Builders of small robots, pick-and-place axes and desktop machines buy their drives online. They need a compact AC servo motor that bolts straight to a standard 60 mm gearbox or bracket. It must hold a vertical axis when the power fails, and know its position at switch-on without homing. It ships by parcel, so torn leads and motors opened by customers make the costly returns. A damaged lead should be replaceable, and the returns desk must see whether a motor has been opened. It will sell at about €260 and may cost €95 to make.

The maker is a motor factory with general machining, pressing, winding, moulding and finishing. Regular suppliers provide cast, forged, extruded, sintered and sheet parts, gears, magnets, electronics and hardware.

| Need | Target or limit |
|---|---|
| Volume | 20,000 a year |
| Rated output | 600 W: 1.91 N m at 3,000 rpm |
| Peak torque; top speed | 6.7 N m; 6,000 rpm |
| Existing drive | 380 V class, 540 V link; 2.1 A continuous, 7.6 A peak |
| Holding brake | 1.5 N m or more with power off; 24 V, may sag to 21.6 V |
| Position | absolute, 17 bits a turn or more; turns counted with the drive off, from its 3.6 V backup cell |
| Mounting | 60 mm square; four 5.5 mm holes on a 70 mm circle; pilot 50 h7, 3 mm high |
| Shaft end | 14 h6, 30 mm from the mounting face; 5 mm key, M5 centre thread |
| Shaft load | 180 N across, at mid-key; 90 N along |
| Body behind the mounting face | 155 mm at most |
| Rigid parts above the axis | 50 mm at most |
| Mass with leads | 2.3 kg at most |
| Protection | IP65, except shaft passage and plugs |
| Surroundings | air to 40 °C, on a 250 mm square metal plate |
| Leads | six-way power plug, 4.2 mm pitch; nine-way encoder plug, 4.14 mm pitch |

# The design

**What the ratings demand of a 60 mm frame**

The drive's 2.1 A must make 1.91 N m, so the motor needs 0.91 N m per ampere. At 6,000 rpm its voltage must still stay under the 540 V link. The side load acts 26 mm ahead of the front bearing's centre.

**Torque within the drive's current**

1. *Twelve slots, ten poles, NdFeB magnets.* This pairing has a winding factor of 0.933, against 0.866 for twelve slots and eight poles. Ferrite has about a third of the remanence. It would need roughly three times the 52 mm stack, which alone fills the permitted 155 mm.
2. *61 turns a tooth, four coils in series a phase.* I estimate 62.1 V between lines per 1,000 rpm. Torque at 2.1 A is then √3 × 62.1 × 2.1 / 104.7 = 2.16 N m cold, and about 1.93 N m hot. With 55 turns it would fall to 1.74 N m hot, 9% short. The wire is 0.375 mm, so 61 turns take no more of the slot than 55 of 0.4 mm. At 6,000 rpm the peak is 6 × 62.1 × √2 = 527 V, just below the link.
3. *One closed stator ring, wound by needle.* Twelve separate teeth would hold more copper, but put twelve joints in the yoke and need a fixture to keep the bore true. The running gap is only 0.3 mm. The yoke is 3 mm deep: half a tooth's estimated 0.43 mWb in 3 × 52 × 0.96 mm² gives 1.44 T.
4. *Two rotor packs, skewed 3°.* Cogging repeats every 360 / 60 = 6°, so rows half a period apart oppose it. The pattern of ribs that spaces the magnets is turned 1.5° from symmetry about the bore tab. One sheet therefore serves both packs, with the rear one turned end for end. A 0.2 mm glass band round each row holds its magnets.

**A housing that survives heat**

5. *Extruded barrel between cast ends.* A cast barrel 80 mm long with 1° of draft would lean 1.4 mm a side, most of the 2 mm wall. An extrusion needs no draft, and its corner flutes give the mounting screws head room.
6. *Stator shrunk in and potted.* The fit is 0.08 mm. A rise of 95 K takes back 11.4 × 10⁻⁶ × 56 × 95 = 0.06 mm, so a resin tab in the wire slot also keys the stator.
7. *One fixed bearing, one floating.* A 6202 in the flange is held both ways. A 6001, 77 mm behind it, floats against a wave washer. The side load puts 180 × 103 / 77 = 241 N on the front bearing and 61 N on the rear.

**Holding an axis without power**

8. *Spring-applied disc brake behind the rear bearing.* Between bearing and stator it would shed lining dust on the windings; here the bearing wall stands between them.
9. *Two rubbing faces.* Six springs press with 6 × 27.2 = 163 N at a mean radius of 19.1 mm. With friction of 0.35, two faces hold 2.2 N m; one would hold 1.1 N m and fail.
10. *The gap is set by ground sleeves.* Sleeve length less armature and disc gives 4.92 − 2.8 − 2.0 = 0.12 mm. The brake is built and tested as a closed unit.

**Position beside a dusty brake**

11. *Magnetic encoder.* An optical disc would need cleaner air and cost more. A 6 mm magnet on the shaft's tail turns 2 mm from the board, which carries a 21-bit sensor. Two magnetic switches count turns from the backup cell. Sensor and switches aren't in the model yet.

**Leads, water and returns**

12. *Sealed joints.* Three O-rings seal the spigots, a gasket seals the cap, and each outlet has one rubber piece as gasket and cable bush. Crimped ferrules take the pull on the leads; how much they hold is to be tested.
13. *Replaceable leads.* The encoder lead unplugs under the cap. The power lead's phases are soldered in a window in the potting, under peelable silicone. Its earth lug and brake plug have service loops.
14. *Five tamper seals.* One bridges the rear housing, encoder plate and cap. Alone, it would let the joints at both ends of the stator housing and the two outlet covers be opened unseen. Two more therefore bridge those joints, one ties the encoder cover to the cap, and one, folded, ties the power cover to the rear housing.

**Making it at 20,000 a year**

The €95 aim rules out frame parts milled from solid, so tools form the shapes and machining is kept for fits.

- Front flange, rear housing, encoder plate, cap: die-cast A380, with draft and 0.5 mm of stock on turned fits; drilled, and powder coated with fits masked.
- Stator housing: 6063-T6 extrusion, sawn, bored, tapped, coated.
- Stator and rotor sheets, 104 each: 0.5 mm M400-50A, stamped in progressive dies. Stator sheets are welded along six grooves; rotor sheets interlock.
- Shaft: C45, turned, milled, hardened under the seal, ground.
- Balance rings and magnet holder: turned brass.
- Brake body and hub: sintered steel, machined where they fit.
- Armature and brake plate: stamped DC01, ground and left bare. Sleeves: turned free-cutting steel, ground to length.
- Friction disc: pressed phenolic lining, faced and broached. Springs: coiled.
- Insulator rings: moulded PBT-GF30. Outlet covers and backshell: moulded PA6-GF30.
- Cap gasket and outlet seals: press-moulded FKM.
- Connection and encoder boards: FR4.
- Bought: magnets, banding tape, wire, slot liners, resin, sealant, brake coil and its lead sleeve, bearings, wave washer, FKM lip seal, FKM O-rings, circlips, keys, dowels, screws, earth lug and lock washer, ferrules, connectors, leads, tamper seals, hot-surface label.

**Assembly**

1. Weld the stator stack; fit liners and insulators; wind; solder the connection board.
2. Shrink the stator into the warm housing from behind, then pot it.
3. Feed in the power lead, solder the phases, close its cover.
4. Press the balance rings, packs and magnet holder on the shaft. The holder goes on before any bearing, so no ball carries the press force. Bond and band the magnets; magnetise and balance.
5. Fit the rear bearing, then join the rotor to the flange and its bearing. Guide both into the stator and screw the flange on.
6. Build and test the brake, screw it into the rear housing, connect brake and earth, and slide the housing on.
7. With 24 V on the brake, slide in the hub and fit its circlip. Bond in the encoder magnet.
8. Fit the plate and four long screws, then the board. Store the commutation offset and close the cap.
9. Close the encoder outlet, fit the plugs, test, and apply the tamper seals and the hot-surface label.

The cap has its own four screws, so opening it leaves the plate and rear housing clamped.

**Check against the brief**

| Target | Verdict |
|---|---|
| 20,000 a year | not shown: the tooling suits it, but one 2,000 h shift leaves 6 minutes a motor, so winding, potting and test times must be worked out |
| 600 W, 1.91 N m at 2.1 A | cold 2.16 N m; hot, 55 turns would give about 1.74 N m, so 61 give 1.74 × 61 / 55 = 1.93 N m, only 1% to spare, so to be tested hot |
| 6.7 N m at 7.6 A | to be tested; hot, 55 turns would give about 6.2 N m, so 61 give 6.2 × 61 / 55 = 6.9 N m, less saturation, which a field calculation must show to be under 2.5% |
| 6,000 rpm | 527 V no-load peak, only 13 V under the link, and 2.1 A in a cold 5 Ω phase adds up to 26 V, so under load the drive has to weaken the field; whether it can, and the loaded speed, are to be tested; if not, the buyer must be asked for a lower speed |
| Brake 1.5 N m | 2.2 N m calculated; 1.55 N m if friction falls to 0.25; to be tested |
| Release at 21.6 V | to be tested; 275 N estimated hot pull against 163 N |
| Position | a 21-bit sensor would meet the resolution, but has still to be added to the model; accuracy and turn counting to be tested |
| Mounting and shaft end | met: 60 mm square, four 5.5 mm holes on 70 mm, pilot 49.99 × 3 mm; shaft 13.99 mm from 4 to 30 mm out, 5 mm key, M5 |
| 180 N, 90 N | met: about 14 MPa bending at the front bearing, 42 MPa with a notch factor of 3, where C45 endures about 300 MPa; with the washer's 60 N, the 6202 bears 0.56 × 241 + 1.8 × 150 = 405 N, for about 37,000 h at 3,000 rpm |
| 155 mm behind face | met, 138 mm |
| 50 mm above axis | met, 43.5 mm at the power cover |
| 2.3 kg | met, 2.0 kg |
| IP65 | to be tested; shaft passage and plugs excluded |
| 40 °C air | to be tested; winding about 140 °C, frame up to 115 °C estimated; the encoder's connector is rated to 85 °C and the brake's to 105 °C, so both need hotter-rated types unless a heat calculation shows them cooler; a frame at 115 °C burns at a touch, so the stator housing carries a hot-surface warning, and the instructions must tell builders to guard the motor from touch without blocking its cooling air |
| Plugs | met: six ways at 4.2 mm pitch, nine at 4.14 mm |
| Replaceable leads | met; the power lead means removing the encoder, the hub's circlip and the rear housing |
| Visible opening | met: five seals bridge all four joints of the frame and the edges of both outlet covers |
| €95 | not costed; castings, stamped sheets, sintered parts and the magnetic encoder serve it |

Other trade-offs: NBR is normally kept below 100 °C, so full load in 40 °C air would shorten its life; all the rubber seals are FKM, which bears 200 °C but costs more. There is no winding temperature sensor; the drive's overload trip must protect it, and has yet to be shown to act below class F's 155 °C. The clamped brake has about 1° of backlash. It is a holding brake, and wear opens its gap: I estimate release to fail beyond 0.23 mm, so the number of emergency stops it allows must be worked out.

design.py (build123d, millimetres) builds the pieces and their assembly, and ends with product, the parts list, where each made piece names the folder of its shop programs. Its other words: bodies: what moves as one, the first standing still; joins: how the copies of a body hold; joints: a tree, each at 0 in the pose drawn; after: joints that move first; holds_by: the pair that keeps a setting, or hand, or load; stops: copies that meet at the end of a range; springs: their two ends; cables: drawn only; order: each copy with the way it comes from, and how far; show: about six seconds of the product at work; in_place: wound, tied or threaded where it sits; yearly: how many are made in a year; spec: the ratings, loads, sizes and flows of such a product; drives: what moves each axis; tools: tool points with their payload. Part 1 of 3:

FILE: design.py
"""60 mm AC servo motor: 600 W, 380 V, 12 slots, 10 poles, 24 V holding brake, magnetic absolute encoder."""
from functools import cache
from math import cos, radians, sin, sqrt, tan

from build123d import *


# Round pieces are built with Z along the shaft and Y upward; a station is a Z, measured from the mounting face.

# Frame section
FRAME = 60
FLUTE_WALL, FLUTE_R, LOBE_R = 20, 4.75, 1.5
SCREW_X, SCREW_Y = 16.8, 26.5  # frame screws stand in a pinwheel, cap screws in its mirror image
M3_CLEAR, M3_THREAD_L, M3_DRILL_L = 3.4, 8.5, 10.5
DRAFT, CORE_DRAFT, STOCK, CAST_R = 1, 3, 0.5, 1
LEAD_IN, SEAM, ROOT_R = 0.5, 0.2, 0.6

# Stations of the seams
Z_HOUSING, Z_REAR, Z_PLATE, Z_PLATE_BACK, Z_CAP, Z_END = -8, -88, -117, -121, -121.6, -138

# Mounting face of the 60 frame: 4 x 5.5 on PCD 70, pilot 50 h7
BOLT_CIRCLE, BOLT_HOLE, PILOT_D, PILOT_H = 70, 5.5, 49.99, 3
EAR_T, EAR_R, EAR_EDGE, NOTCH_W, NOTCH_DEPTH = 5.5, 3.5, 0.4, 7, 4

# Spigots and their O-ring grooves
FRONT_SEAT_D, BORE_D, SPIGOT_L, SPIGOT_PLAY = 55, 56, 3, 0.03
CORD, GROOVE_W, GROOVE_DEPTH, GROOVE_AT = 1, 1.3, 0.8, 1.3

# Dowels 2 m6 clock the rear housing and the encoder plate, and centre the encoder board
DOWEL_D, DOWEL_L, DOWEL_AT = 2, 6, (-13, 27.5)
DOWEL_GRIP, DOWEL_LOOSE, DOWEL_DRILL, DOWEL_RUN_OUT = 0.01, 2.05, 1.8, 0.8

# Bearings 6202 and 6001 (bore, outside, width) and the lip seal
FRONT_BEARING, REAR_BEARING, LIP_SEAL = (15, 35, 11), (12, 28, 8), (15, 24, 5)
Z_FRONT_BEARING, Z_REAR_BEARING, WAVE_ROOM = -3.5, -82, 1
Z_COLLAR = Z_FRONT_BEARING - FRONT_BEARING[2]
Z_WAVE_FLOOR = Z_REAR_BEARING - REAR_BEARING[2] - WAVE_ROOM
FLANGE_HUB_D, Z_FLANGE_HUB, FLANGE_RIBS = 41, -17.5, 8
BORE_CLIP, SHAFT_CLIP, HUB_CLIP = (37, 1.5, 3.4, 5.4), (14.3, 1, 2.2, 3.6), (9.6, 1, 1.8, 3.3)  # groove diameter, thickness, width, lug
CLIP_PLAY = 0.1

# Shaft end 14 h6 with a DIN 6885 key and an M5 centre thread
SHAFT_D, SHAFT_OUT = 13.99, 30
SEAL_LAND_D, Z_HUB_STOP = 14.95, PILOT_H + 1  # the land of the lip seal ends in a shoulder for the load's hub
KEY_W, KEY_L, KEY_GRIP, KEYWAY_FLOOR, Z_KEY = 5, 20, 0.03, 4, 17  # keyway 5 P9
END_THREAD, END_THREAD_L, END_DRILL_L = 5, 10, 13

# Stator
SLOTS, SHEET, SHEETS, Z_STACK = 12, 0.5, 104, -24
STACK = SHEET * SHEETS
Z_STACK_BACK = Z_STACK - STACK
STATOR_D, STATOR_BORE, TOOTH_W, SLOT_MOUTH, TIP_Y, YOKE_T, SLOT_R = BORE_D + 0.08, 38, 4.8, 2, 19.7, 3, 0.25
SLOT_FLOOR_R = STATOR_D / 2 - YOKE_T
WELDS, WELD_R, WELD_DEPTH = 6, 1, 0.4
PEGS, PEG_START, PEG_D, PEG_L, PEG_PLAY, STACK_PEG_D, STACK_PEG_R, BOARD_PEG_R = 3, 30, 1.2, 1.4, 0.1, 1, 26.4, 25.8
LINER_T, LINER_LAP, LIP_Y, NEEDLE_WAY, END_BUILD = 0.18, 2, 18.8, 1.2, (2.4, 2.9)
INSULATOR_D, INSULATOR_BORE, INSULATOR_H, REBATE_H, SADDLE_R = 54.4, STATOR_BORE, 5.7, LINER_LAP + 0.1, 0.6
SADDLE_H = REBATE_H + SADDLE_R
LEAD_X, LEAD_Y, LEAD_D = 2.8, 21, 0.8
BOARD_T, RING_BOARD_D, RING_BOARD_BORE = 1.6, 54.6, 38.8
Z_RING_BOARD = Z_STACK_BACK - INSULATOR_H
PHASE_PITCH, PHASE_R, PHASE_HOLE, CONDUCTOR, CORE_WIRE, BRAKE_WIRE = 6, 25.6, 1.1, 0.9, 1.4, 1
Z_PADS = Z_RING_BOARD - BOARD_T - CORE_WIRE / 2
POTTING_BORE, FRONT_POTTING_H, Z_POTTING, WINDOW_Y, DAB_D, DAB_H = 38.3, 6, -84.1, 22.4, 3.6, 1.6

# Rotor
POLES, CORE_D, CORE_BORE, CORE_GRIP = 10, 31, 17, 0.02
MAGNET_T, MAGNET_EDGE, MAGNET_ARC, SKEW = 3, 2.2, 32, 3
RIB_W, RIB_H, BAND_T = 0.8, 0.4, 0.2
INTERLOCKS, INTERLOCK_R, INTERLOCK_D, INTERLOCK_H, INTERLOCK_GRIP = 4, 12, 1.5, 0.25, 0.02
TAB_W, TAB_Y, TAB_PLAY, TAB_FLOOR = 3, 7.5, 0.06, 7.3
RING_D, RING_T, RING_BORE, RING_RECESS_D, RING_RECESS = 36, 4.5, CORE_BORE - 0.01, 27, 0.4
COLLAR_D, BEARING_GRIP, RELIEF_W, RELIEF_DEPTH = 19, 0.01, 1.3, 0.2
SHOULDER_D, NECK_D, HUB_BORE, TAIL_D, TAIL_GRIP, Z_TAIL, Z_SHAFT_END = 14.5, 11.5, 10, 5, 0.01, -119, -123

# Rear housing
REAR_HUB_D, Z_WALL, Z_BOSS, BOSS_D, WALL_HOLE = 33, -90, -87.5, 7, 16
EARTH_R, BRAKE_LEAD_R, BRAKE_LEAD_HOLE = 21.5, 19, 4
MOUNT_R, MOUNT_START, MOUNT_CLEAR, MOUNT_SEAT_D, MOUNT_THREAD_L, MOUNT_DRILL_L = 22.5, 75, 2.9, 5, 4.2, 5.6
Z_MOUNT_SEAT = Z_WALL - 0.2
BRAKE_PLUG, BRAKE_SOCKET, BRAKE_PLUG_IN, BRAKE_SOCKET_R = (4, 4.2, 2.4), (7, 5.2, 3.6), 3, 20.5  # long, wide, high

# Brake
BRAKE_D, BRAKE_BORE, BRAKE_T, BRAKE_PLAY, Z_BRAKE = 53, 14, 13.9, 0.2, -93
COIL_IN, COIL_OUT, COIL_DEPTH = 27, 41, 10.3
BRAKE_R, BRAKE_SCREWS, BRAKE_START, SPRINGS = 23.5, 3, 30, 6
SPRING_D, SPRING_WIRE, SPRING_FITTED, SPRING_FREE, SPRING_COILS, POCKET_D = 4, 0.7, 9, 12.2, 8, 4.2
AIR_GAP, ARMATURE_T, NOTCH_PLAY = 0.12, 2.8, 0.15
DISC_D, DISC_T, DISC_WEB_D, DISC_RELIEF, DISC_BOSS_D, DISC_BOSS_H, DISC_PLAY = 42, 2, 34, 0.2, 26, 2.5, 0.06
BRAKE_PLATE_BORE, BRAKE_PLATE_T, M2_SINK = 30, 1.9, 4.4
SLEEVE_D, SLEEVE_PIN_D, SLEEVE_PIN_L, SLEEVE_SEAT_D, SLEEVE_SEAT_L, SLEEVE_THREAD_L, SLEEVE_DRILL_L = 4.5, 3.45, 1.2, 3.5, 1.5, 6.2, 7.6
SLEEVE_L = AIR_GAP + ARMATURE_T + DISC_T
Z_POLES = Z_BRAKE - BRAKE_T
Z_COIL = Z_POLES + COIL_DEPTH
HUB_SQUARE, HUB_CORNER, HUB_L, HUB_PLAY, HUB_TURN, PUNCH_LAND, Z_HUB = 15, 1, 6, 0.02, 45, 0.15, -110.5
HUB_KEY_W, HUB_KEY_FLOOR, HUB_KEY_ROOF, HUB_SINK = 3, 3.2, 6.4, 0.3

# Encoder
HOLDER_D, HOLDER_EDGE, SENSE_MAGNET, Z_HOLDER_END, GLUE_GAP, PLATE_HOLE = 9, 0.3, (6, 2.5), -126, 0.05, 11
ENCODER_D, Z_ENCODER, POST_R, POST_D, POSTS, M2_CLEAR = 38, -128, 16, 5, 3, 2.2
PIN_R, PIN_OUT = 16.5, 2
SIGNAL_CORES, SOCKET_Y, SOCKET_W, SOCKET_L, SOCKET_H, SOCKET_PITCH = 7, 14, 12, 4.05, 4.25, 1.25
PLUG_DEPTH, PLUG_GRIP = 5.7, 0.04
CAP_SEAT_D, CAP_SEAT_DEPTH, CAP_SEAT_PLAY = 52.6, 2, 0.1

# Cap
CAP_FRAME, CAP_WALL, SCALLOP_R, Z_SHOULDER, CAP_GASKET_T = 59.8, 2, 3.5, -131.5, 0.8
CAP_FLAT, CAP_FLAT_W, CAP_FLAT_R, Z_CAP_FLAT = 29.4, 21.6, 2.7, -125

# Outlets: these pieces are built with X along the shaft and Z upward, on the face that they seal
POWER_L, POWER_W, POWER_H, POWER_WALL = 25, 26.6, 13.5, 1.8
POWER_TOP_L, POWER_TOP_W, POWER_SIDE_H, POWER_BACK_H = 17.5, 20.4, 4.5, 7.3
Z_POWER = Z_REAR + POWER_L / 2
POWER_SCREW_AT, POWER_SCREW_SPAN, POWER_SEAT, POWER_NOTCH = 1.2, 19, 5, 6.4
POWER_CABLE, POWER_CABLE_H, POWER_GAP, POWER_GASKET_T = 7, 7, 1, 1.3
WIRE_SLOT_L, WIRE_SLOT_W, Z_WIRE_SLOT = 16, 4, -83
OUTLET_L, OUTLET_W, OUTLET_H, OUTLET_WALL, Z_OUTLET = 10.6, 19.6, 6.9, 1.2, -132.3
OUTLET_SCREW_SPAN, SIGNAL_CABLE, OUTLET_GAP, OUTLET_GASKET_T = 13.6, 6, 1.2, 1.5
POWER_FERRULE, SIGNAL_FERRULE = (6.6, 9, 3), (5.7, 7.8, 2.2)  # bore, outside and length as crimped on the jackets

# Plugs and backshell, built with X along their mating direction
SHELL_L, SHELL_W, SHELL_LOW, SHELL_HIGH, SHELL_WALL = 32, 19, 6, 9.5, 2
SHELL_NECK, SHELL_RAMP, SHELL_SCREW_AT, SHELL_SCREW_SPAN, SHELL_SEAT = 10.5, 19.5, 5, 12, 4
PLUG_AT, PLUG_W, PLUG_L, PLUG_LUG, SILO_L = 21, 14.6, 15, (2, 6, 0.9), 9
SIGNAL_PITCH, POWER_PITCH = 4.14, 4.2
SHELL_GRIP = 0.5  # the neck of the backshell bites the jacket
SHELL_COLLAR_D, SHELL_COLLAR_L, SHELL_PANEL, SHELL_PANEL_AT = 8, 1, (3.5, 12, 0.2), 23.5
SEAL_LABEL, Z_LABELS, LABEL_DROP, LABEL_TEETH, LABEL_TOOTH_R = (20, 11, 0.1), (-119, Z_REAR, -11.5), 3, (13, 7), 0.35
END_LABEL_Y, LABEL_FOLD, WARNING_R, Z_WARNING = 25.5, 6, 14.4, -50


def lean(height, angle=DRAFT):
    """How far a drafted wall leans over its height."""
    return abs(height) * tan(radians(angle))


def polar(r, angle):
    return r * cos(radians(angle)), r * sin(radians(angle))


def pinwheel(x, y):
    return [(x, y), (-y, x), (-x, -y), (y, -x)]


FRAME_SCREWS = pinwheel(SCREW_X, SCREW_Y)
CAP_SCREWS = pinwheel(-SCREW_X, SCREW_Y)
BOLTS = pinwheel(*polar(BOLT_CIRCLE / 2, 45))
BRAKE_HOLES = [polar(BRAKE_R, BRAKE_START + 360 * k / BRAKE_SCREWS) for k in range(BRAKE_SCREWS)]
BRAKE_MOUNTS = [polar(MOUNT_R, MOUNT_START + 360 * k / BRAKE_SCREWS) for k in range(BRAKE_SCREWS)]
SPRING_POCKETS = [polar(BRAKE_R, 360 * k / SPRINGS) for k in range(SPRINGS)]
POST_HOLES = [polar(POST_R, 30 + 360 * k / POSTS) for k in range(POSTS)]
PIN_HOLES = [(PIN_R, 0), (-PIN_R, 0)]
EARTH_HOLE = (EARTH_R, 0)
STACK_PEGS, BOARD_PEGS = ([polar(r, PEG_START + 360 * k / PEGS) for k in range(PEGS)] for r in (STACK_PEG_R, BOARD_PEG_R))
INTERLOCK_SPOTS = [polar(INTERLOCK_R, 45 + 360 * k / INTERLOCKS) for k in range(INTERLOCKS)]
PHASE_HOLES = [(x, sqrt(PHASE_R ** 2 - x ** 2)) for x in (0, -PHASE_PITCH, PHASE_PITCH)]  # U, V, W
SLOT_SIDE = tan(radians(180 / SLOTS))


def level(z):
    return Plane.XY.offset(z)


def half_section(points):
    """A closed outline of (radius, z), to be revolved about Z; a third number rounds that corner."""
    with BuildSketch(Plane.XZ) as sketch:
        with BuildLine():
            Polyline(*(point[:2] for point in points), close=True)
        make_face()
        for r, z, corner in (point for point in points if len(point) == 3):
            fillet(sketch.vertices().sort_by_distance((r, z))[0], corner)
    return sketch.sketch


def outside_of(profile, to_z, reach=FRAME):
    """What the lathe takes from outside a profile, back to the free end at to_z."""
    return half_section([(profile[0][0], to_z), *profile, (reach, profile[-1][1]), (reach, to_z)])


def inside_of(profile):
    """What the lathe takes from inside a profile."""
    return half_section([(0, profile[0][1]), *profile, (0, profile[-1][1])])


def ring_section(inner, outer, z0, z1):
    return half_section([(inner / 2, z0), (outer / 2, z0), (outer / 2, z1), (inner / 2, z1)])


def spigot(seat_d, z, way, inner_r):
    """Turned profile of a spigot that stands on the face at z: end face, lead-in, fit and shoulder."""
    r, end = (seat_d - SPIGOT_PLAY) / 2, z + way * SPIGOT_L
    return [(inner_r, end), (r - LEAD_IN, end), (r, end - way * LEAD_IN), (r, z)]


def o_ring_groove(seat_d, z, way):
    middle = z + way * GROOVE_AT
    return ring_section(seat_d - 2 * GROOVE_DEPTH, seat_d + 1, middle - GROOVE_W / 2, middle + GROOVE_W / 2)


def frame_section(z=0, grow=0, size=FRAME):
    """The square of the frame, with a flute in each corner for the heads of the mounting screws."""
    with BuildSketch(level(z)) as sketch:
        Rectangle(size + 2 * grow, size + 2 * grow)
        with Locations(*pinwheel(FLUTE_WALL + grow + 10, FLUTE_WALL + grow + 10)):
            RectangleRounded(20, 20, FLUTE_R - grow, mode=Mode.SUBTRACT)
        fillet([v for v in sketch.vertices() if max(abs(v.X), abs(v.Y)) > size / 2 + grow - 0.1], LOBE_R + grow)
    return sketch.sketch


def open_slots(z, centres, width, turns, length=8):
    """Round-ended slots that run from each centre out through the side; turn 0 runs along +X."""
    with BuildSketch(level(z)) as sketch:
        for centre, turn in zip(centres, turns):
            with Locations(Location(centre, turn) * Pos(length / 2, 0)):
                SlotCenterToCenter(length, width)
    return sketch.sketch


# ---------------------------------------------------------------- frame

FLANGE_SPIGOT = spigot(FRONT_SEAT_D, Z_HOUSING, -1, 23.5)
FLANGE_PILOT = [(10, PILOT_H), (PILOT_D / 2 - LEAD_IN, PILOT_H), (PILOT_D / 2, PILOT_H - LEAD_IN), (PILOT_D / 2, 0)]
Z_SEAL_FLOOR = PILOT_H - LIP_SEAL[2]
FLANGE_BEARING_SEAT = [(FRONT_BEARING[1] / 2 + LEAD_IN, Z_FLANGE_HUB), (FRONT_BEARING[1] / 2, Z_FLANGE_HUB + LEAD_IN),
                       (FRONT_BEARING[1] / 2, Z_FRONT_BEARING), (14, Z_FRONT_BEARING)]
FLANGE_SEAL_SEAT = [(LIP_SEAL[1] / 2 + LEAD_IN, PILOT_H), (LIP_SEAL[1] / 2, PILOT_H - LEAD_IN),
                    (LIP_SEAL[1] / 2, Z_SEAL_FLOOR), (11.5, Z_SEAL_FLOOR), (11.5, Z_FRONT_BEARING)]


@cache
def flange_casting():
    nose, skirt, floor = PILOT_H + STOCK, Z_HOUSING - SPIGOT_L - STOCK, -2.5
    hub, seat = FLANGE_HUB_D / 2, FRONT_BEARING[1] / 2 - STOCK
    with BuildPart() as casting:
        with BuildSketch(level(-EAR_T)):
            RectangleRounded(FRAME, FRAME, EAR_R)
        extrude(amount=EAR_T + STOCK, taper=DRAFT)
        extrude(frame_section(-EAR_T), amount=Z_HOUSING + EAR_T - STOCK, taper=DRAFT)
        revolve(half_section([(0, nose), (PILOT_D / 2 + STOCK, nose), (PILOT_D / 2 + STOCK + 0.2, 0), (FRONT_SEAT_D / 2 + STOCK + 0.2, Z_HOUSING),
                              (FRONT_SEAT_D / 2 + STOCK, skirt), (hub + 0.3, skirt), (hub, Z_FLANGE_HUB), (0, Z_FLANGE_HUB)]), Axis.Z)
        # Ribbed pocket round the bearing hub, recess in the pilot and cored bores
        with BuildSketch(level(skirt)) as bays:
            Circle(24.8)
            Circle(hub + 0.3, mode=Mode.SUBTRACT)
            with PolarLocations(23, FLANGE_RIBS, 180 / FLANGE_RIBS):
                Rectangle(6, 1.8, mode=Mode.SUBTRACT)
            fillet(bays.vertices(), 1.4)
        extrude(amount=floor - skirt, taper=CORE_DRAFT, mode=Mode.SUBTRACT)
        fillet(casting.edges().filter_by_position(Axis.Z, floor - 0.01, floor + 0.01), ROOT_R)
        revolve(half_section([(hub + 0.8, skirt), (hub + 2, skirt + 1.2, CAST_R), (23.8, skirt + 1.2, CAST_R), (25, skirt)]), Axis.Z, mode=Mode.SUBTRACT)
        revolve(half_section([(14.5, nose), (15.5, STOCK, CAST_R), (21, STOCK, CAST_R), (22, nose)]), Axis.Z, mode=Mode.SUBTRACT)
        revolve(inside_of([(11.6, nose), (11.3, Z_SEAL_FLOOR + STOCK), (10.9, Z_SEAL_FLOOR + STOCK), (11.1, Z_FRONT_BEARING + 0.5), (14.3, Z_FRONT_BEARING + 0.5, CAST_R),
                           (15, Z_FRONT_BEARING - STOCK), (seat - 0.5, Z_FRONT_BEARING - STOCK), (seat + 0.2, Z_FLANGE_HUB)]), Axis.Z, mode=Mode.SUBTRACT)
        # Notches for the heads of the frame screws
        extrude(open_slots(-NOTCH_DEPTH, FRAME_SCREWS, NOTCH_W, (90, 180, 270, 0)), amount=NOTCH_DEPTH + 1, taper=-CORE_DRAFT, mode=Mode.SUBTRACT)
    return casting.part


def make_front_flange():
    with BuildPart() as flange:
        add(flange_casting())
        revolve(outside_of(FLANGE_SPIGOT, Z_FLANGE_HUB), Axis.Z, mode=Mode.SUBTRACT)
        revolve(o_ring_groove(FRONT_SEAT_D, Z_HOUSING, -1), Axis.Z, mode=Mode.SUBTRACT)
        revolve(inside_of(FLANGE_BEARING_SEAT), Axis.Z, mode=Mode.SUBTRACT)
        revolve(ring_section(FRONT_BEARING[1] - 1, BORE_CLIP[0], Z_COLLAR, Z_COLLAR - BORE_CLIP[1] - CLIP_PLAY), Axis.Z, mode=Mode.SUBTRACT)
        revolve(outside_of(FLANGE_PILOT, PILOT_H + 1), Axis.Z, mode=Mode.SUBTRACT)
        revolve(inside_of(FLANGE_SEAL_SEAT), Axis.Z, mode=Mode.SUBTRACT)
        chamfer(flange.faces().filter_by(Plane.XY).filter_by_position(Axis.Z, -0.01, 0.01)[0].outer_wire().edges(), EAR_EDGE)
        with Locations(*BOLTS):
            Hole(BOLT_HOLE / 2)
        with Locations(*FRAME_SCREWS):
            Hole(M3_CLEAR / 2)
    return flange.part


def tapped(size, pitch, thread_l, drill_l):
    """Half section of a blind tapped hole that goes down from z = 0."""
    core = (size - pitch) / 2
    return half_section([(0, 0), (size / 2, 0), (size / 2, -thread_l), (core, -thread_l), (core, -drill_l), (0, -drill_l - core * tan(radians(20)))])


@cache
def blind_hole(size, pitch, thread_l, drill_l):
    with BuildPart() as hole:
        revolve(tapped(size, pitch, thread_l, drill_l), Axis.Z)
    return hole.part


def m3_hole():
    return blind_hole(3, 0.5, M3_THREAD_L, M3_DRILL_L)


def dowel_seat(depth):
    """Reamed as deep as the dowel is pressed in."""
    return blind_hole(DOWEL_D, DOWEL_D - DOWEL_DRILL, depth, depth + DOWEL_RUN_OUT)


HOUSING_L = Z_HOUSING - Z_REAR
HOUSING_BORE = [(BORE_D / 2 + LEAD_IN, -HOUSING_L), (BORE_D / 2, LEAD_IN - HOUSING_L), (BORE_D / 2, Z_STACK - Z_HOUSING),
                (FRONT_SEAT_D / 2, Z_STACK - Z_HOUSING), (FRONT_SEAT_D / 2, -LEAD_IN), (FRONT_SEAT_D / 2 + LEAD_IN, 0)]
POWER_HOLES = [(side * POWER_SCREW_SPAN / 2, Z_POWER + POWER_SCREW_AT - Z_HOUSING) for side in (-1, 1)]


def make_stator_housing():
    """Origin on its front face."""
    with BuildPart() as housing:
        extrude(frame_section(), amount=-HOUSING_L)
        chamfer(housing.edges().group_by(Axis.Z)[0] + housing.edges().group_by(Axis.Z)[-1], SEAM)
        revolve(inside_of(HOUSING_BORE), Axis.Z, mode=Mode.SUBTRACT)
        with Locations(*FRAME_SCREWS, *[Pos(x, y, -HOUSING_L) * Rot(X=180) for x, y in FRAME_SCREWS]):
            add(m3_hole(), mode=Mode.SUBTRACT)
        with Locations(Pos(*DOWEL_AT, -HOUSING_L) * Rot(X=180)):
            add(dowel_seat(DOWEL_L / 2), mode=Mode.SUBTRACT)
        # Wire slot and two M2.5 threads under the power cover; both threads end on the shrunk-in stack, which keeps the resin out
        with BuildSketch(Plane.XZ.offset(-FRAME / 2)):
            with Locations((0, Z_WIRE_SLOT - Z_HOUSING)):
                SlotOverall(WIRE_SLOT_L, WIRE_SLOT_W)
            with Locations(*POWER_HOLES):
                Circle(2.5 / 2)
        extrude(amount=6, mode=Mode.SUBTRACT)
    return housing.part


REAR_L = Z_REAR - Z_PLATE
REAR_SPIGOT = spigot(BORE_D, 0, 1, 24.8)
REAR_BEARING_SEAT = [(REAR_BEARING[1] / 2 + LEAD_IN, Z_REAR_BEARING - Z_REAR), (REAR_BEARING[1] / 2, Z_REAR_BEARING - Z_REAR - LEAD_IN),
                     (REAR_BEARING[1] / 2, Z_WAVE_FLOOR - Z_REAR), (WALL_HOLE / 2 - 1, Z_WAVE_FLOOR - Z_REAR)]
REAR_PLATE_SEAT = [(BORE_D / 2 + LEAD_IN, -REAR_L), (BORE_D / 2, LEAD_IN - REAR_L), (BORE_D / 2, SPIGOT_L + 0.5 - REAR_L), (26, SPIGOT_L + 0.5 - REAR_L)]
REAR_BRAKE_SEAT = [(BRAKE_D / 2, Z_BRAKE - Z_REAR - 3), (BRAKE_D / 2, Z_BRAKE - Z_REAR), (WALL_HOLE / 2 - 1, Z_BRAKE - Z_REAR)]


@cache
def rear_casting():
    """Origin on its front face. The wall carries the rear bearing in front and the brake behind."""
    back, nose, wall, brake = -REAR_L - STOCK, SPIGOT_L + STOCK, Z_WALL - Z_REAR, Z_BRAKE - Z_REAR
    hub, hub_top, seat = REAR_HUB_D / 2, Z_REAR_BEARING - Z_REAR, REAR_BEARING[1] / 2 - STOCK
    with BuildPart() as casting:
        extrude(frame_section(back, grow=0.3 + lean(REAR_L)), amount=REAR_L + 2 * STOCK, taper=DRAFT)
        revolve(inside_of([(BORE_D / 2 + STOCK + 0.2, 0), (BORE_D / 2 + STOCK, nose)]), Axis.Z)
        revolve(inside_of([(hub, wall), (hub - 0.3, hub_top)]), Axis.Z)
        revolve(half_section([(25.5, nose), (25.2, wall, CAST_R), (hub - 0.05, wall, CAST_R), (hub - 0.35, hub_top), (hub, hub_top)]), Axis.Z, mode=Mode.SUBTRACT)
        with BuildSketch(level(wall)):
            with Locations((EARTH_R + 1, 0)):
                SlotCenterToCenter(2, BOSS_D)
        extrude(amount=Z_BOSS + STOCK - Z_WALL, taper=CORE_DRAFT)
        revolve(inside_of([(seat + 0.2, hub_top), (seat - 0.3, Z_WAVE_FLOOR - Z_REAR + STOCK), (WALL_HOLE / 2, Z_WAVE_FLOOR - Z_REAR + STOCK),
                           (WALL_HOLE / 2 - 0.2, brake - STOCK), (BRAKE_D / 2 - STOCK - 0.1, brake - STOCK), (BRAKE_D / 2 - STOCK, brake - 2),
                           (BRAKE_D / 2 + 0.35, brake - 2.85), (27.6, back)]), Axis.Z, mode=Mode.SUBTRACT)
    return casting.part


def make_rear_housing():
    with BuildPart() as housing:
        add(rear_casting())
        extrude(frame_section(-REAR_L), amount=2 * REAR_L, mode=Mode.INTERSECT)
        revolve(outside_of(REAR_SPIGOT, REAR_L), Axis.Z, mode=Mode.SUBTRACT)
        revolve(o_ring_groove(BORE_D, 0, 1), Axis.Z, mode=Mode.SUBTRACT)
        chamfer(housing.faces().sort_by(Axis.Z)[0].outer_wire().edges(), SEAM)
        for seat in (REAR_BEARING_SEAT, REAR_PLATE_SEAT, REAR_BRAKE_SEAT):
            revolve(inside_of(seat), Axis.Z, mode=Mode.SUBTRACT)
        with Locations(*FRAME_SCREWS):
            Hole(M3_CLEAR / 2)
        with Locations(*[Pos(x, y, -REAR_L) * Rot(X=180) for x, y in CAP_SCREWS]):
            add(m3_hole(), mode=Mode.SUBTRACT)
        with BuildSketch(level(0), level(DOWEL_L / 2 + DOWEL_RUN_OUT - REAR_L)):
            with Locations(DOWEL_AT):
                Circle(DOWEL_LOOSE / 2)
        extrude(amount=-DOWEL_L / 2 - DOWEL_RUN_OUT, mode=Mode.SUBTRACT)
        # Spot faces: the seats of the brake's screws, and the earth point, which stays bare
        for z, d, places in ((Z_MOUNT_SEAT, MOUNT_SEAT_D, BRAKE_MOUNTS), (Z_BOSS, BOSS_D, [EARTH_HOLE])):
            with BuildSketch(level(z - Z_REAR)):
                with Locations(*places):
                    Circle(d / 2)
            extrude(amount=SPIGOT_L, mode=Mode.SUBTRACT)
        with Locations(*BRAKE_MOUNTS):
            Hole(MOUNT_CLEAR / 2)
        with Locations(EARTH_HOLE):
            Hole(3 / 2)
        with Locations((0, BRAKE_LEAD_R)):
            Hole(BRAKE_LEAD_HOLE / 2)
    return housing.part


PLATE_T, POST_TOP = Z_PLATE - Z_PLATE_BACK, Z_ENCODER - Z_PLATE
PLATE_RING_TOP = Z_CAP - CAP_SEAT_DEPTH - Z_PLATE
PLATE_SPIGOT = spigot(BORE_D, 0, 1, 24.8)
PLATE_RING = [(23.5, PLATE_RING_TOP), ((CAP_SEAT_D - CAP_SEAT_PLAY) / 2 - LEAD_IN, PLATE_RING_TOP),
              ((CAP_SEAT_D - CAP_SEAT_PLAY) / 2, PLATE_RING_TOP + LEAD_IN), ((CAP_SEAT_D - CAP_SEAT_PLAY) / 2, -PLATE_T)]
POST_THREAD_L, POST_DRILL_L = 5.2, 6.8


@cache
def plate_casting():
    """Origin on its front face. A spigot for the rear housing, a ring for the cap, and posts for the board's three screws and two dowels."""
    nose, back, ring, web = SPIGOT_L + STOCK, -PLATE_T - STOCK, PLATE_RING_TOP - STOCK, -1.5
    with BuildPart() as casting:
        extrude(frame_section(STOCK), amount=back - STOCK, taper=DRAFT)
        revolve(inside_of([(BORE_D / 2 + STOCK, nose), (BORE_D / 2 + STOCK + 0.2, 0), (CAP_SEAT_D / 2 + STOCK + 0.2, -PLATE_T), (CAP_SEAT_D / 2 + STOCK, ring)]), Axis.Z)
        revolve(inside_of([(25.6, nose), (25.3, web, CAST_R), (PLATE_HOLE / 2 + 0.2, web), (PLATE_HOLE / 2, -PLATE_T),
                           (24, -PLATE_T, CAST_R), (24.3, ring)]), Axis.Z, mode=Mode.SUBTRACT)
        with BuildSketch(level(-PLATE_T)):
            with Locations(*POST_HOLES, *PIN_HOLES):
                Circle(POST_D / 2 + lean(POST_TOP + PLATE_T, CORE_DRAFT))
        extrude(amount=POST_TOP + PLATE_T - STOCK, taper=CORE_DRAFT)
        fillet([e for e in casting.edges().filter_by_position(Axis.Z, -PLATE_T - 0.01, -PLATE_T + 0.01) if e.radius < POST_D], CAST_R)
    return casting.part


def make_encoder_plate():
    with BuildPart() as plate:
        add(plate_casting())
        revolve(outside_of(PLATE_SPIGOT, 2 * SPIGOT_L), Axis.Z, mode=Mode.SUBTRACT)
        revolve(o_ring_groove(BORE_D, 0, 1), Axis.Z, mode=Mode.SUBTRACT)
        revolve(outside_of(PLATE_RING, POST_TOP), Axis.Z, mode=Mode.SUBTRACT)
        split(bisect_by=level(POST_TOP))
        with Locations(*FRAME_SCREWS, *CAP_SCREWS):
            Hole(M3_CLEAR / 2)
        with Locations(*[Pos(x, y, POST_TOP) * Rot(X=180) for x, y in POST_HOLES]):
            add(blind_hole(2, 0.4, POST_THREAD_L, POST_DRILL_L), mode=Mode.SUBTRACT)
        with Locations(*[Pos(x, y, POST_TOP) * Rot(X=180) for x, y in PIN_HOLES]):
            add(dowel_seat(DOWEL_L - PIN_OUT), mode=Mode.SUBTRACT)
        with Locations(DOWEL_AT):
            Hole(DOWEL_D / 2)
    return plate.part


def cap_section(z, lobes, grow=0):
    """The frame's outline, scalloped round the frame screws, and without its lobes round the cap screws too."""
    half, floor = CAP_FRAME / 2 + grow, SCREW_Y - SCALLOP_R + grow
    with BuildSketch(level(z)) as sketch:
        Rectangle(2 * half, 2 * half)
        with Locations(*pinwheel(FLUTE_WALL + grow + 10, FLUTE_WALL + grow + 10)):
            RectangleRounded(20, 20, FLUTE_R - grow, mode=Mode.SUBTRACT)
        for side in (1,) if lobes else (1, -1):
            with Locations(*pinwheel(side * (SCREW_X - SCALLOP_R + grow + 10), floor + 10)):
                RectangleRounded(20, 20, SCALLOP_R - grow, mode=Mode.SUBTRACT)
        corners = [(v, *sorted((abs(v.X), abs(v.Y)))) for v in sketch.vertices()]
        fillet([v for v, near, far in corners if far > half - 0.1 or abs(far - floor) < 0.01 and near > FLUTE_WALL - 1], LOBE_R + grow)
    return sketch.sketch


def cap_room(z):
    """The inside of the cap; its top wall stays thick for the outlet screws."""
    r, wide, far = CAP_SEAT_D / 2 - 1.1, 2 * (SCREW_X - SCALLOP_R - CAP_WALL), CAP_FRAME / 2 - CAP_WALL
    with BuildSketch(level(z)) as sketch:
        Circle(r)
        RectangleRounded(2 * far, wide, 2)
        RectangleRounded(wide, far, 2, align=(Align.CENTER, Align.MAX))
        fillet([v for v in sketch.vertices() if abs(Vector(v).length - r) < 0.01], 1.5)
    return sketch.sketch


CAP_H, CAP_SHOULDER = Z_CAP - Z_END, Z_CAP - Z_SHOULDER
# The floor of the counterbore lands on the ring of the encoder plate and limits the squeeze of the gasket
CAP_SEAT = [(CAP_SEAT_D / 2 + 0.3, 0), (CAP_SEAT_D / 2, -0.3), (CAP_SEAT_D / 2, -CAP_SEAT_DEPTH), (24.5, -CAP_SEAT_DEPTH)]
OUTLET_HOLES = [(side * OUTLET_SCREW_SPAN / 2, Z_OUTLET - Z_CAP) for side in (-1, 1)]
CAP_CABLE_HOLE, OUTLET_THREAD_L, OUTLET_DRILL_L = SIGNAL_CABLE + 0.5, 3.8, 4.5


@cache
def cap_hollow():
    with BuildPart() as hollow:
        extrude(cap_room(STOCK), amount=CAP_WALL - CAP_H - STOCK, taper=CORE_DRAFT)
        fillet(hollow.edges().group_by(Axis.Z)[0], 0.8)
    return hollow.part


@cache
def cap_casting():
    """Origin on its rim."""
    with BuildPart() as casting:
        extrude(cap_section(STOCK, lobes=True), amount=-CAP_SHOULDER - STOCK, taper=DRAFT)
        extrude(cap_section(-CAP_SHOULDER, lobes=False, grow=-lean(CAP_SHOULDER + STOCK)), amount=CAP_SHOULDER - CAP_H, taper=DRAFT)
        chamfer(casting.edges().group_by(Axis.Z)[0], 0.4)
        add(cap_hollow(), mode=Mode.SUBTRACT)
        with Locations(*[(x, y, STOCK) for x, y in CAP_SCREWS]):
            Cone(1.25, 1.6, CAP_SHOULDER + STOCK, align=(Align.CENTER, Align.CENTER, Align.MAX), mode=Mode.SUBTRACT)
    return casting.part


def make_encoder_cap():
    with BuildPart() as cap:
        add(cap_casting())
        split(bisect_by=Plane.XY, keep=Keep.BOTTOM)
        revolve(inside_of(CAP_SEAT), Axis.Z, mode=Mode.SUBTRACT)
        with Locations(*CAP_SCREWS):
            Hole(M3_CLEAR / 2)
        # Flat seat of the outlet, with its cable hole and two blind M2 threads
        with BuildSketch(Plane.XZ.offset(-CAP_FLAT)):
            with Locations((0, Z_CAP_FLAT - Z_CAP)):
                RectangleRounded(CAP_FLAT_W, 2 * CAP_H, CAP_FLAT_R, align=(Align.CENTER, Align.MAX))
        extrude(amount=-2, mode=Mode.SUBTRACT)
        with BuildSketch(Plane.XZ.offset(-CAP_FLAT)):
            with Locations((0, Z_OUTLET - Z_CAP)):
                Circle(CAP_CABLE_HOLE / 2)
        extrude(amount=6.5, mode=Mode.SUBTRACT)
        with Locations(*[Pos(x, CAP_FLAT, z) * Rot(X=-90) for x, z in OUTLET_HOLES]):
            add(blind_hole(2, 0.4, OUTLET_THREAD_L, OUTLET_DRILL_L), mode=Mode.SUBTRACT)
    return cap.part


def make_cap_gasket():
    with BuildPart() as gasket:
        extrude(cap_section(0, lobes=True, grow=-0.1), amount=-CAP_GASKET_T)
        Hole(CAP_SEAT_D / 2)
        with Locations(*CAP_SCREWS):
            Hole(M3_CLEAR / 2)
    return gasket.part


# ---------------------------------------------------------------- outlets

POWER_SCREWS = [(POWER_SCREW_AT, side * POWER_SCREW_SPAN / 2) for side in (1, -1)]
OUTLET_SCREWS = [(0, side * OUTLET_SCREW_SPAN / 2) for side in (1, -1)]
POWER_STOP_D, OUTLET_STOP_D = 4.6, 4


def power_hood(wall, foot):
    """The body of the power cover, or with a wall the room inside it: chamfered on both sides and at the back."""
    x, y, top = POWER_L / 2 - wall, POWER_W / 2 - wall, POWER_H - wall
    with BuildPart() as hood:
        with BuildSketch(level(foot)):
            Rectangle(2 * x, 2 * y)
        extrude(amount=top - foot, taper=DRAFT)
        with BuildSketch(Plane.YZ):
            Polygon((-y, foot), (y, foot), (y, POWER_SIDE_H - wall / 6), (POWER_TOP_W / 2 - 0.7 * wall, top),
                    (0.7 * wall - POWER_TOP_W / 2, top), (-y, POWER_SIDE_H - wall / 6), align=None)
        extrude(amount=POWER_L, both=True, mode=Mode.INTERSECT)
        with BuildSketch(Plane.XZ):
            Polygon((-x, foot), (x, foot), (x, top), (POWER_L / 2 - POWER_TOP_L + 0.4 * wall, top), (-x, POWER_BACK_H - wall / 2), align=None)
        extrude(amount=POWER_W, both=True, mode=Mode.INTERSECT)
    return hood.part


BUSH_X, BUSH_SEAT_R, BUSH_SQUEEZE, ANCHOR_X = (6.7, 11.2), 5.2, 0.4, 5


def arch(r, x0, x1, flare):
    """A round-topped block about the power cable, wider by the flare at its foot."""
    with BuildPart() as block:
        with BuildSketch(Plane.YZ):
            with Locations((0, POWER_CABLE_H)):
                Circle(r)
            Polygon((-r - flare, 0), (r + flare, 0), (r, POWER_CABLE_H), (-r, POWER_CABLE_H), align=None)
        extrude(amount=POWER_L)
        with BuildSketch():
            with Locations(((x0 + x1) / 2, 0)):
                Rectangle(x1 - x0, POWER_W)
        extrude(amount=POWER_H, taper=DRAFT, mode=Mode.INTERSECT)
    return block.part


@cache
def power_room():
    """The hollow of the power cover. Its screw bosses press the gasket all round the screws; its collar wedges the cable bush,
    and the wall behind the bush stops the ferrule on the jacket."""
    with BuildPart() as room:
        add(power_hood(POWER_WALL, POWER_GAP))
        fillet(room.edges() - room.edges().group_by(Axis.Z)[0], ROOT_R)
        extrude(open_slots(POWER_GAP, POWER_SCREWS, POWER_NOTCH + 2.6, (90, 270)), amount=POWER_H, taper=-DRAFT, mode=Mode.SUBTRACT)
        with BuildSketch():
            with Locations((ANCHOR_X, 0)):
                Rectangle(POWER_L, 2 * BUSH_SEAT_R + 3.6, align=(Align.MIN, Align.CENTER))
        extrude(amount=POWER_H, taper=-DRAFT, mode=Mode.SUBTRACT)
        add(arch(BUSH_SEAT_R, BUSH_X[0] - 0.3, BUSH_X[1] + 0.2, 0.5))
        add(arch(POWER_CABLE / 2 + 0.2, ANCHOR_X - 1, POWER_L / 2 + 1, 0.2))
        split(bisect_by=level(POWER_GAP))
    return room.part


def make_power_cover():
    with BuildPart() as cover:
        add(power_hood(0, POWER_GAP))
        add(power_room(), mode=Mode.SUBTRACT)
        extrude(open_slots(POWER_SEAT, POWER_SCREWS, POWER_NOTCH - 0.2, (90, 270)), amount=POWER_H, taper=-DRAFT, mode=Mode.SUBTRACT)
        # Two stops limit the squeeze of the gasket
        with Locations(*POWER_SCREWS):
            Cylinder(POWER_STOP_D / 2, POWER_GAP, align=(Align.CENTER, Align.CENTER, Align.MIN))
            Hole(2.9 / 2)
    return cover.part


def make_power_seal():
    """Gasket and cable bush in one; the collar of the cover squeezes the bush all round on the cable."""
    with BuildPart() as seal:
        with BuildSketch():
            RectangleRounded(POWER_L, POWER_W, 0.5)
            with Locations((Z_WIRE_SLOT - Z_POWER + 0.5, 0)):
                RectangleRounded(WIRE_SLOT_W + 2, WIRE_SLOT_L + 1, 1.5, mode=Mode.SUBTRACT)
            with Locations(*POWER_SCREWS):
                Circle(POWER_STOP_D / 2 + 0.05, mode=Mode.SUBTRACT)
        extrude(amount=POWER_GASKET_T)
        add(arch(BUSH_SEAT_R + BUSH_SQUEEZE, *BUSH_X, 0.5))
        with BuildSketch():
            with Locations((POWER_L / 2 - POWER_WALL, 0)):
                Rectangle(2 * POWER_WALL - 0.4, POWER_CABLE + 0.8)
        extrude(amount=POWER_CABLE_H - 2, taper=DRAFT)
        with BuildSketch(Plane.YZ):
            with Locations((0, POWER_CABLE_H)):
                Circle(POWER_CABLE / 2)
        extrude(amount=POWER_L, mode=Mode.SUBTRACT)
    return seal.part


OUTLET_ROOF, OUTLET_SQUEEZE, LINING_BORE, LINING_L = OUTLET_H - 1.6, 0.6, 4.4, 5


@cache
def outlet_room():
    with BuildPart() as room:
        with BuildSketch(level(OUTLET_GAP)):
            RectangleRounded(OUTLET_L - 2 * OUTLET_WALL, OUTLET_W - 2 * OUTLET_WALL, 0.5)
        extrude(amount=OUTLET_ROOF - OUTLET_GAP, taper=DRAFT)
        fillet(room.edges().group_by(Axis.Z)[-1], 0.35)
        extrude(open_slots(OUTLET_GAP, OUTLET_SCREWS, OUTLET_STOP_D + 1, (90, 270)), amount=OUTLET_H, taper=-DRAFT, mode=Mode.SUBTRACT)
    return room.part


def make_encoder_cover():
    with BuildPart() as cover:
        with BuildSketch(level(OUTLET_GAP)):
            RectangleRounded(OUTLET_L, OUTLET_W, 0.6)
        extrude(amount=OUTLET_H - OUTLET_GAP, taper=DRAFT)
        chamfer(cover.edges().group_by(Axis.Z)[-1], 0.3)
        add(outlet_room(), mode=Mode.SUBTRACT)
        Hole(SIGNAL_CABLE / 2 + 0.3)
        with Locations(*OUTLET_SCREWS):
            Cylinder(OUTLET_STOP_D / 2, OUTLET_GAP, align=(Align.CENTER, Align.CENTER, Align.MIN))
        with Locations(*[(x, y, OUTLET_H) for x, y in OUTLET_SCREWS]):
            CounterSinkHole(2.3 / 2, M2_SINK / 2, counter_sink_angle=90)
    return cover.part


def make_encoder_seal():
    """Gasket and cable bush in one; the cover presses the lead's ferrule on the bush, which squeezes it on the cable."""
    with BuildPart() as seal:
        with BuildSketch():
            RectangleRounded(OUTLET_L, OUTLET_W, 0.6)
        extrude(amount=OUTLET_GASKET_T)
        with BuildSketch():
            Circle(OUTLET_L / 2 - OUTLET_WALL + 0.1)
        extrude(amount=OUTLET_ROOF - SIGNAL_FERRULE[2] + OUTLET_SQUEEZE, taper=DRAFT)
        Hole(SIGNAL_CABLE / 2)
        # The jacket ends on a collar that lines the hole in the cap
        revolve(half_section([(LINING_BORE / 2, 0), (CAP_CABLE_HOLE / 2, 0), (CAP_CABLE_HOLE / 2 - lean(LINING_L), -LINING_L), (LINING_BORE / 2, -LINING_L)]), Axis.Z)
        with Locations(*OUTLET_SCREWS):
            Hole(OUTLET_STOP_D / 2 + 0.05)
    return seal.part


# ---------------------------------------------------------------- stator

def beside_slot(y, width):
    """The point at height y on the near side of a way of that width along the middle of the slot."""
    return y * SLOT_SIDE - width / 2 / cos(radians(180 / SLOTS)), y


def across_slot(points):
    """The same corners on the next tooth, in the reverse order."""
    c, s = cos(radians(360 / SLOTS)), sin(radians(360 / SLOTS))
    return [(y * s - x * c, y * c + x * s) for x, y in reversed(points)]


def slot_section(inset=0.0, start=STATOR_BORE / 2 - 1.5):
    """The slot on the right of the upright tooth. Its floor is an arc about the axis, so that the yoke is equally deep all round."""
    mouth, flank, tip, floor = SLOT_MOUTH - 2 * inset, TOOTH_W / 2 + inset, TIP_Y + inset, SLOT_FLOOR_R - inset
    side = [beside_slot(start, mouth), beside_slot(tip, mouth), (flank, tip), (flank, sqrt(floor ** 2 - flank ** 2))]
    walls = [*across_slot(side), *side]
    with BuildSketch() as sketch:
        with BuildLine():
            Polyline(*walls)
            RadiusArc(walls[-1], walls[0], floor)
        make_face()
        if not inset:
            fillet(sketch.vertices().sort_by_distance((0, 0))[-2:], SLOT_R)
    return sketch.sketch


def slotted_ring(outside, bore, inset=0.0, z=0.0):
    """A ring with the twelve slots."""
    with BuildSketch(level(z)) as sketch:
        Circle(outside / 2)
        Circle(bore / 2, mode=Mode.SUBTRACT)
        with PolarLocations(0, SLOTS):
            add(slot_section(inset), mode=Mode.SUBTRACT)
    return sketch.sketch


def stator_section():
    with BuildSketch() as sketch:
        add(slotted_ring(STATOR_D, STATOR_BORE))
        # Peg holes and weld grooves lie behind the teeth, where the yoke carries least flux
        with Locations(*STACK_PEGS):
            Circle((STACK_PEG_D + PEG_PLAY) / 2, mode=Mode.SUBTRACT)
        with PolarLocations(STATOR_D / 2 + WELD_R - WELD_DEPTH, WELDS):
            Circle(WELD_R, mode=Mode.SUBTRACT)
    return sketch.sketch


def make_stator_lamination():
    with BuildPart() as lamination:
        extrude(stator_section(), amount=SHEET)
    return lamination.part


def make_slot_liner():
    """It stands out of the stack at both ends, into the rebates of the insulators, and its lips turn down over the tips of the teeth."""
    with BuildPart() as liner:
        with BuildSketch():
            add(slot_section(start=LIP_Y))
            add(slot_section(LINER_T), mode=Mode.SUBTRACT)
        extrude(amount=STACK / 2 + LINER_LAP, both=True)
    return liner.part


WINDING_Y = (TIP_Y + LINER_T, SLOT_FLOOR_R - LINER_T)
WINDING_X = TOOTH_W / 2 + LINER_T


def peg(d):
    with BuildPart() as pin:
        Cylinder(d / 2, PEG_L, align=(Align.CENTER, Align.CENTER, Align.MIN))
        chamfer(pin.edges().group_by(Axis.Z)[-1], 0.3)
    return pin.part

@cache
def make_tooth_insulator():
    """One ring for all twelve teeth; origin on the axis, in the end face of the stack. Its foot has the slots of the stack and takes
    the ends of the liners. Above it, flush with the paper, stand the outer wall, and a saddle and a cheek for each coil."""
    with BuildPart() as saddle:
        with BuildSketch(Plane.XZ.offset(0.3 - WINDING_Y[0])):
            with Locations((0, REBATE_H)):
                SlotOverall(2 * WINDING_X, 2 * SADDLE_R)
        extrude(amount=WINDING_Y[0] - WINDING_Y[1] - 0.6)
        split(bisect_by=level(REBATE_H))
    with BuildPart() as insulator:
        extrude(slotted_ring(INSULATOR_D, INSULATOR_BORE), amount=REBATE_H)
        with BuildSketch(level(REBATE_H)):
            add(slotted_ring(INSULATOR_D, INSULATOR_BORE, LINER_T))
            with BuildSketch(mode=Mode.SUBTRACT):
                with PolarLocations(WINDING_Y[0], SLOTS):
                    Rectangle(SLOT_FLOOR_R - WINDING_Y[0], 2 * WINDING_X + 1, align=(Align.MIN, Align.CENTER))
                Circle(WINDING_Y[1], mode=Mode.INTERSECT)
        extrude(amount=INSULATOR_H - REBATE_H, taper=0.6)
        with PolarLocations(0, SLOTS):
            add(saddle.part)
        # Three pegs clock it on the stack, and three more the connection board
        with Locations(*[Pos(x, y) * Rot(X=180) for x, y in STACK_PEGS]):
            add(peg(STACK_PEG_D))
        with Locations(*[Pos(x, y, INSULATOR_H) for x, y in BOARD_PEGS]):
            add(peg(PEG_D))
    return insulator.part


def make_coil():
    """61 turns of 0.375 wire, 0.43 over the enamel, laid in layers round one tooth, beside the way for the needle.
    Origin on the axis, in the middle of the stack. Both ends go through the connection board.
    Every other coil is wound the other way round"""
    length = STACK + 2 * SADDLE_H
    with BuildPart() as coil:
        for y, end in zip(WINDING_Y, END_BUILD):
            side = beside_slot(y, NEEDLE_WAY)[0]
            with BuildSketch(Plane.XZ.offset(-y)):
                RectangleRounded(2 * side, length + 2 * end, SADDLE_R + min(end, side - WINDING_X))
        loft()
        Cylinder(WINDING_Y[1], 2 * length, mode=Mode.INTERSECT)
        with BuildSketch(Plane.XZ):
            RectangleRounded(2 * WINDING_X, length, SADDLE_R)
        extrude(amount=-FRAME / 2, mode=Mode.SUBTRACT)
        with BuildSketch(level(-length / 2 - 1)):
            with Locations((-LEAD_X, LEAD_Y), (LEAD_X, LEAD_Y)):
                Circle(LEAD_D / 2)
        extrude(amount=SADDLE_H - INSULATOR_H - BOARD_T + 0.8)
    return coil.part


def make_connection_board():
    with BuildPart() as board:
        with BuildSketch():
            Circle(RING_BOARD_D / 2)
            Circle(RING_BOARD_BORE / 2, mode=Mode.SUBTRACT)
            with PolarLocations(0, SLOTS):
                with Locations((-LEAD_X, LEAD_Y), (LEAD_X, LEAD_Y)):
                    Circle(LEAD_D / 2 + 0.1, mode=Mode.SUBTRACT)
            with Locations(*PHASE_HOLES):
                Circle(PHASE_HOLE / 2, mode=Mode.SUBTRACT)
            with Locations(*BOARD_PEGS):
                Circle((PEG_D + PEG_PLAY) / 2, mode=Mode.SUBTRACT)
        extrude(amount=BOARD_T)
    return board.part


def make_potting(rear):
    """Resin cast in the housing round the end turns; origin in the end face of the stack. The rear ring also buries the connection
    board, but for a window over its three terminals, and its tab in the wire slot keys the stator to the housing."""
    height, outside = (Z_STACK_BACK - Z_POTTING, BORE_D) if rear else (FRONT_POTTING_H, FRONT_SEAT_D)
    coil = Pos(0, 0, -STACK / 2) * Rot(Y=180 if rear else 0) * make_coil()
    with BuildPart() as potting:
        revolve(ring_section(POTTING_BORE, outside - 0.04, 0, height), Axis.Z)
        Cylinder((INSULATOR_D + GLUE_GAP) / 2, 2 * REBATE_H, mode=Mode.SUBTRACT)
        if rear:
            with BuildSketch(Plane.XZ.offset(-FRAME / 2)):
                with Locations((0, Z_STACK_BACK - Z_WIRE_SLOT)):
                    SlotOverall(WIRE_SLOT_L, WIRE_SLOT_W)
            extrude(amount=4)
            with Locations((0, WINDOW_Y, INSULATOR_H + BOARD_T)):
                Box(WIRE_SLOT_L + 1, FRAME, WIRE_SLOT_W, align=(Align.CENTER, Align.MIN, Align.MIN), mode=Mode.SUBTRACT)
            revolve(ring_section(RING_BOARD_BORE, RING_BOARD_D, INSULATOR_H, INSULATOR_H + BOARD_T), Axis.Z, mode=Mode.SUBTRACT)
        add(make_tooth_insulator(), mode=Mode.SUBTRACT)
        with PolarLocations(0, SLOTS):
            add(coil, mode=Mode.SUBTRACT)
    return potting.part


def make_terminal_seal():
    """A dab of silicone over the solder joint of a phase core, which leaves along +Y; it peels off when the lead is changed."""
    with BuildPart() as dab:
        Cylinder(DAB_D / 2, DAB_H, align=(Align.CENTER, Align.CENTER, Align.MIN))
        fillet(dab.edges().group_by(Axis.Z)[-1], DAB_H / 3)
        with Locations(Pos(0, -CORE_WIRE / 2, CORE_WIRE / 2 - 0.05) * Rot(X=-90)):
            Cylinder(CORE_WIRE / 2 + 0.05, DAB_D, align=(Align.CENTER, Align.CENTER, Align.MIN), mode=Mode.SUBTRACT)
    return dab.part


# ---------------------------------------------------------------- rotor

Z_CORE = Z_STACK + RING_T
# Diameter of each length of the shaft, and the station at which it ends, from the front
SHAFT_STEPS = [(SHAFT_D, Z_HUB_STOP), (SEAL_LAND_D, Z_FRONT_BEARING + SHAFT_CLIP[1] / 2), (FRONT_BEARING[0] + BEARING_GRIP, Z_COLLAR), (COLLAR_D, Z_CORE),
               (CORE_BORE + CORE_GRIP, Z_STACK_BACK - RING_T), (SHOULDER_D, Z_REAR_BEARING), (REAR_BEARING[0] + BEARING_GRIP, Z_WAVE_FLOOR + 0.5),
               (NECK_D, Z_HUB), (HUB_BORE - HUB_PLAY, Z_TAIL), (TAIL_D + TAIL_GRIP, Z_SHAFT_END)]
# Grooves (root diameter, front station, width): two for circlips, and grinding reliefs at the shoulders
SHAFT_GROOVES = [(SHAFT_CLIP[0], Z_FRONT_BEARING + SHAFT_CLIP[1] + CLIP_PLAY, SHAFT_CLIP[1] + CLIP_PLAY),
                 (HUB_CLIP[0], Z_HUB - HUB_L, HUB_CLIP[1] + CLIP_PLAY),
                 *[(d - 2 * RELIEF_DEPTH, z + RELIEF_W, RELIEF_W) for d, z in ((SHAFT_D, Z_HUB_STOP), (FRONT_BEARING[0], Z_COLLAR))],
                 *[(d - 2 * RELIEF_DEPTH, z, RELIEF_W) for d, z in ((CORE_BORE, Z_CORE), (REAR_BEARING[0], Z_REAR_BEARING), (HUB_BORE, Z_HUB))]]
# Keyways (width, floor, front and back station): for the load, for the tabs of the rotor sheets, and for the brake hub; the last two run out behind
KEYWAYS = [(KEY_W - KEY_GRIP, KEYWAY_FLOOR, Z_KEY + KEY_L / 2, Z_KEY - KEY_L / 2),
           (TAB_W + TAB_PLAY, TAB_FLOOR, Z_STACK + TAB_W / 2 + 0.5, Z_REAR_BEARING - 0.5),
           (HUB_KEY_W - KEY_GRIP, HUB_KEY_FLOOR, Z_HUB + HUB_KEY_W / 2, Z_TAIL - HUB_KEY_W)]
CENTRE_HOLE = 2.5


def shaft_profile(stock=lambda d: 0):
    """The shaft's outline from the front. Each shoulder has a chamfer; a step under 0.6 is a plain lead-in. stock gives what is left on a diameter."""
    first, last = SHAFT_STEPS[0][0], SHAFT_STEPS[-1][0]
    points = [(first / 2 - LEAD_IN, SHAFT_OUT), (first / 2 + stock(first), SHAFT_OUT - LEAD_IN - stock(first))]
    for (d, z), (following, _) in zip(SHAFT_STEPS, SHAFT_STEPS[1:]):
        small, large, way = min(d, following), max(d, following), 1 if d > following else -1
        edge = min(LEAD_IN, (large - small) / 6)
        step = [(small / 2 + stock(small), z), (large / 2 - edge, z), (large / 2 + stock(large), z + way * (edge + stock(large)))]
        if large - small < 0.6:
            step = [(end / 2 + stock(end), z + way * ((end - small) / 2 + stock(end))) for end in (small, large)]
        points += step[::-way]
    return points + [(last / 2 + stock(last), Z_SHAFT_END + LEAD_IN + stock(last)), (last / 2 - LEAD_IN, Z_SHAFT_END)]


def make_shaft():
    with BuildPart() as shaft:
        revolve(inside_of(shaft_profile()), Axis.Z)
        for root, z, width in SHAFT_GROOVES:
            revolve(ring_section(root, COLLAR_D + 1, z, z - width), Axis.Z, mode=Mode.SUBTRACT)
        with Locations((0, 0, SHAFT_OUT)):
            add(blind_hole(END_THREAD, 0.8, END_THREAD_L, END_DRILL_L), mode=Mode.SUBTRACT)
        revolve(half_section([(0, Z_SHAFT_END), (CENTRE_HOLE / 2, Z_SHAFT_END), (0, Z_SHAFT_END + CENTRE_HOLE / 2 / tan(radians(30)))]), Axis.Z, mode=Mode.SUBTRACT)
        for width, floor, front, back in KEYWAYS:
            with BuildSketch(Plane.XZ.offset(-floor)):
                with Locations((0, (front + back) / 2)):
                    SlotOverall(front - back, width, rotation=90)
            extrude(amount=-KEY_W, mode=Mode.SUBTRACT)
    return shaft.part


def make_key():
    with BuildPart() as key:
        with BuildSketch(Plane.XZ):
            SlotOverall(KEY_L, KEY_W, rotation=90)
        extrude(amount=-KEY_W)
        chamfer(key.edges().group_by(Axis.Y)[0] + key.edges().group_by(Axis.Y)[-1], 0.25)
    return key.part


def make_hub_key():
    with BuildPart() as key:
        Box(HUB_KEY_W, HUB_KEY_W, HUB_L, align=(Align.CENTER, Align.MIN, Align.MAX))
        chamfer(key.edges(), 0.2)
    return key.part


def rotor_section():
    """Ten low ribs space the magnets. They stand half the skew off the tab in the bore, so that a pack turned end for end gives the second row."""
    with BuildSketch() as sketch:
        Circle(CORE_D / 2)
        with PolarLocations(CORE_D / 2, POLES, 90 + 180 / POLES + SKEW / 2):
            Rectangle(2 * RIB_H, RIB_W)
        Circle(CORE_BORE / 2, mode=Mode.SUBTRACT)
        with Locations((0, TAB_Y)):
            RectangleRounded(TAB_W, 2, 0.3, align=(Align.CENTER, Align.MIN))
    return sketch.sketch


def make_rotor_lamination():
    """Half-sheared pegs, larger than their pits by the die's clearance, lock each sheet to the next as the die stacks them."""
    with BuildPart() as lamination:
        extrude(rotor_section(), amount=SHEET)
        for z, d, mode in ((SHEET, INTERLOCK_D + INTERLOCK_GRIP, Mode.ADD), (0, INTERLOCK_D, Mode.SUBTRACT)):
            with Locations(*[(x, y, z) for x, y in INTERLOCK_SPOTS]):
                Cylinder(d / 2, INTERLOCK_H, align=(Align.CENTER, Align.CENTER, Align.MIN), mode=mode)
    return lamination.part


def magnet_section():
    """Crowned outside, for a sinusoidal field."""
    seat, left, right = CORE_D / 2 + 0.02, 90 + MAGNET_ARC / 2, 90 - MAGNET_ARC / 2
    with BuildSketch() as sketch:
        with BuildLine():
            ThreePointArc(polar(seat, left), (0, seat), polar(seat, right))
            Line(polar(seat, right), polar(seat + MAGNET_EDGE, right))
            ThreePointArc(polar(seat + MAGNET_EDGE, right), (0, CORE_D / 2 + MAGNET_T), polar(seat + MAGNET_EDGE, left))
            Line(polar(seat + MAGNET_EDGE, left), polar(seat, left))
        make_face()
    return sketch.sketch


def make_magnet():
    """Origin on the axis."""
    with BuildPart() as magnet:
        extrude(magnet_section(), amount=STACK / 2)
    return magnet.part
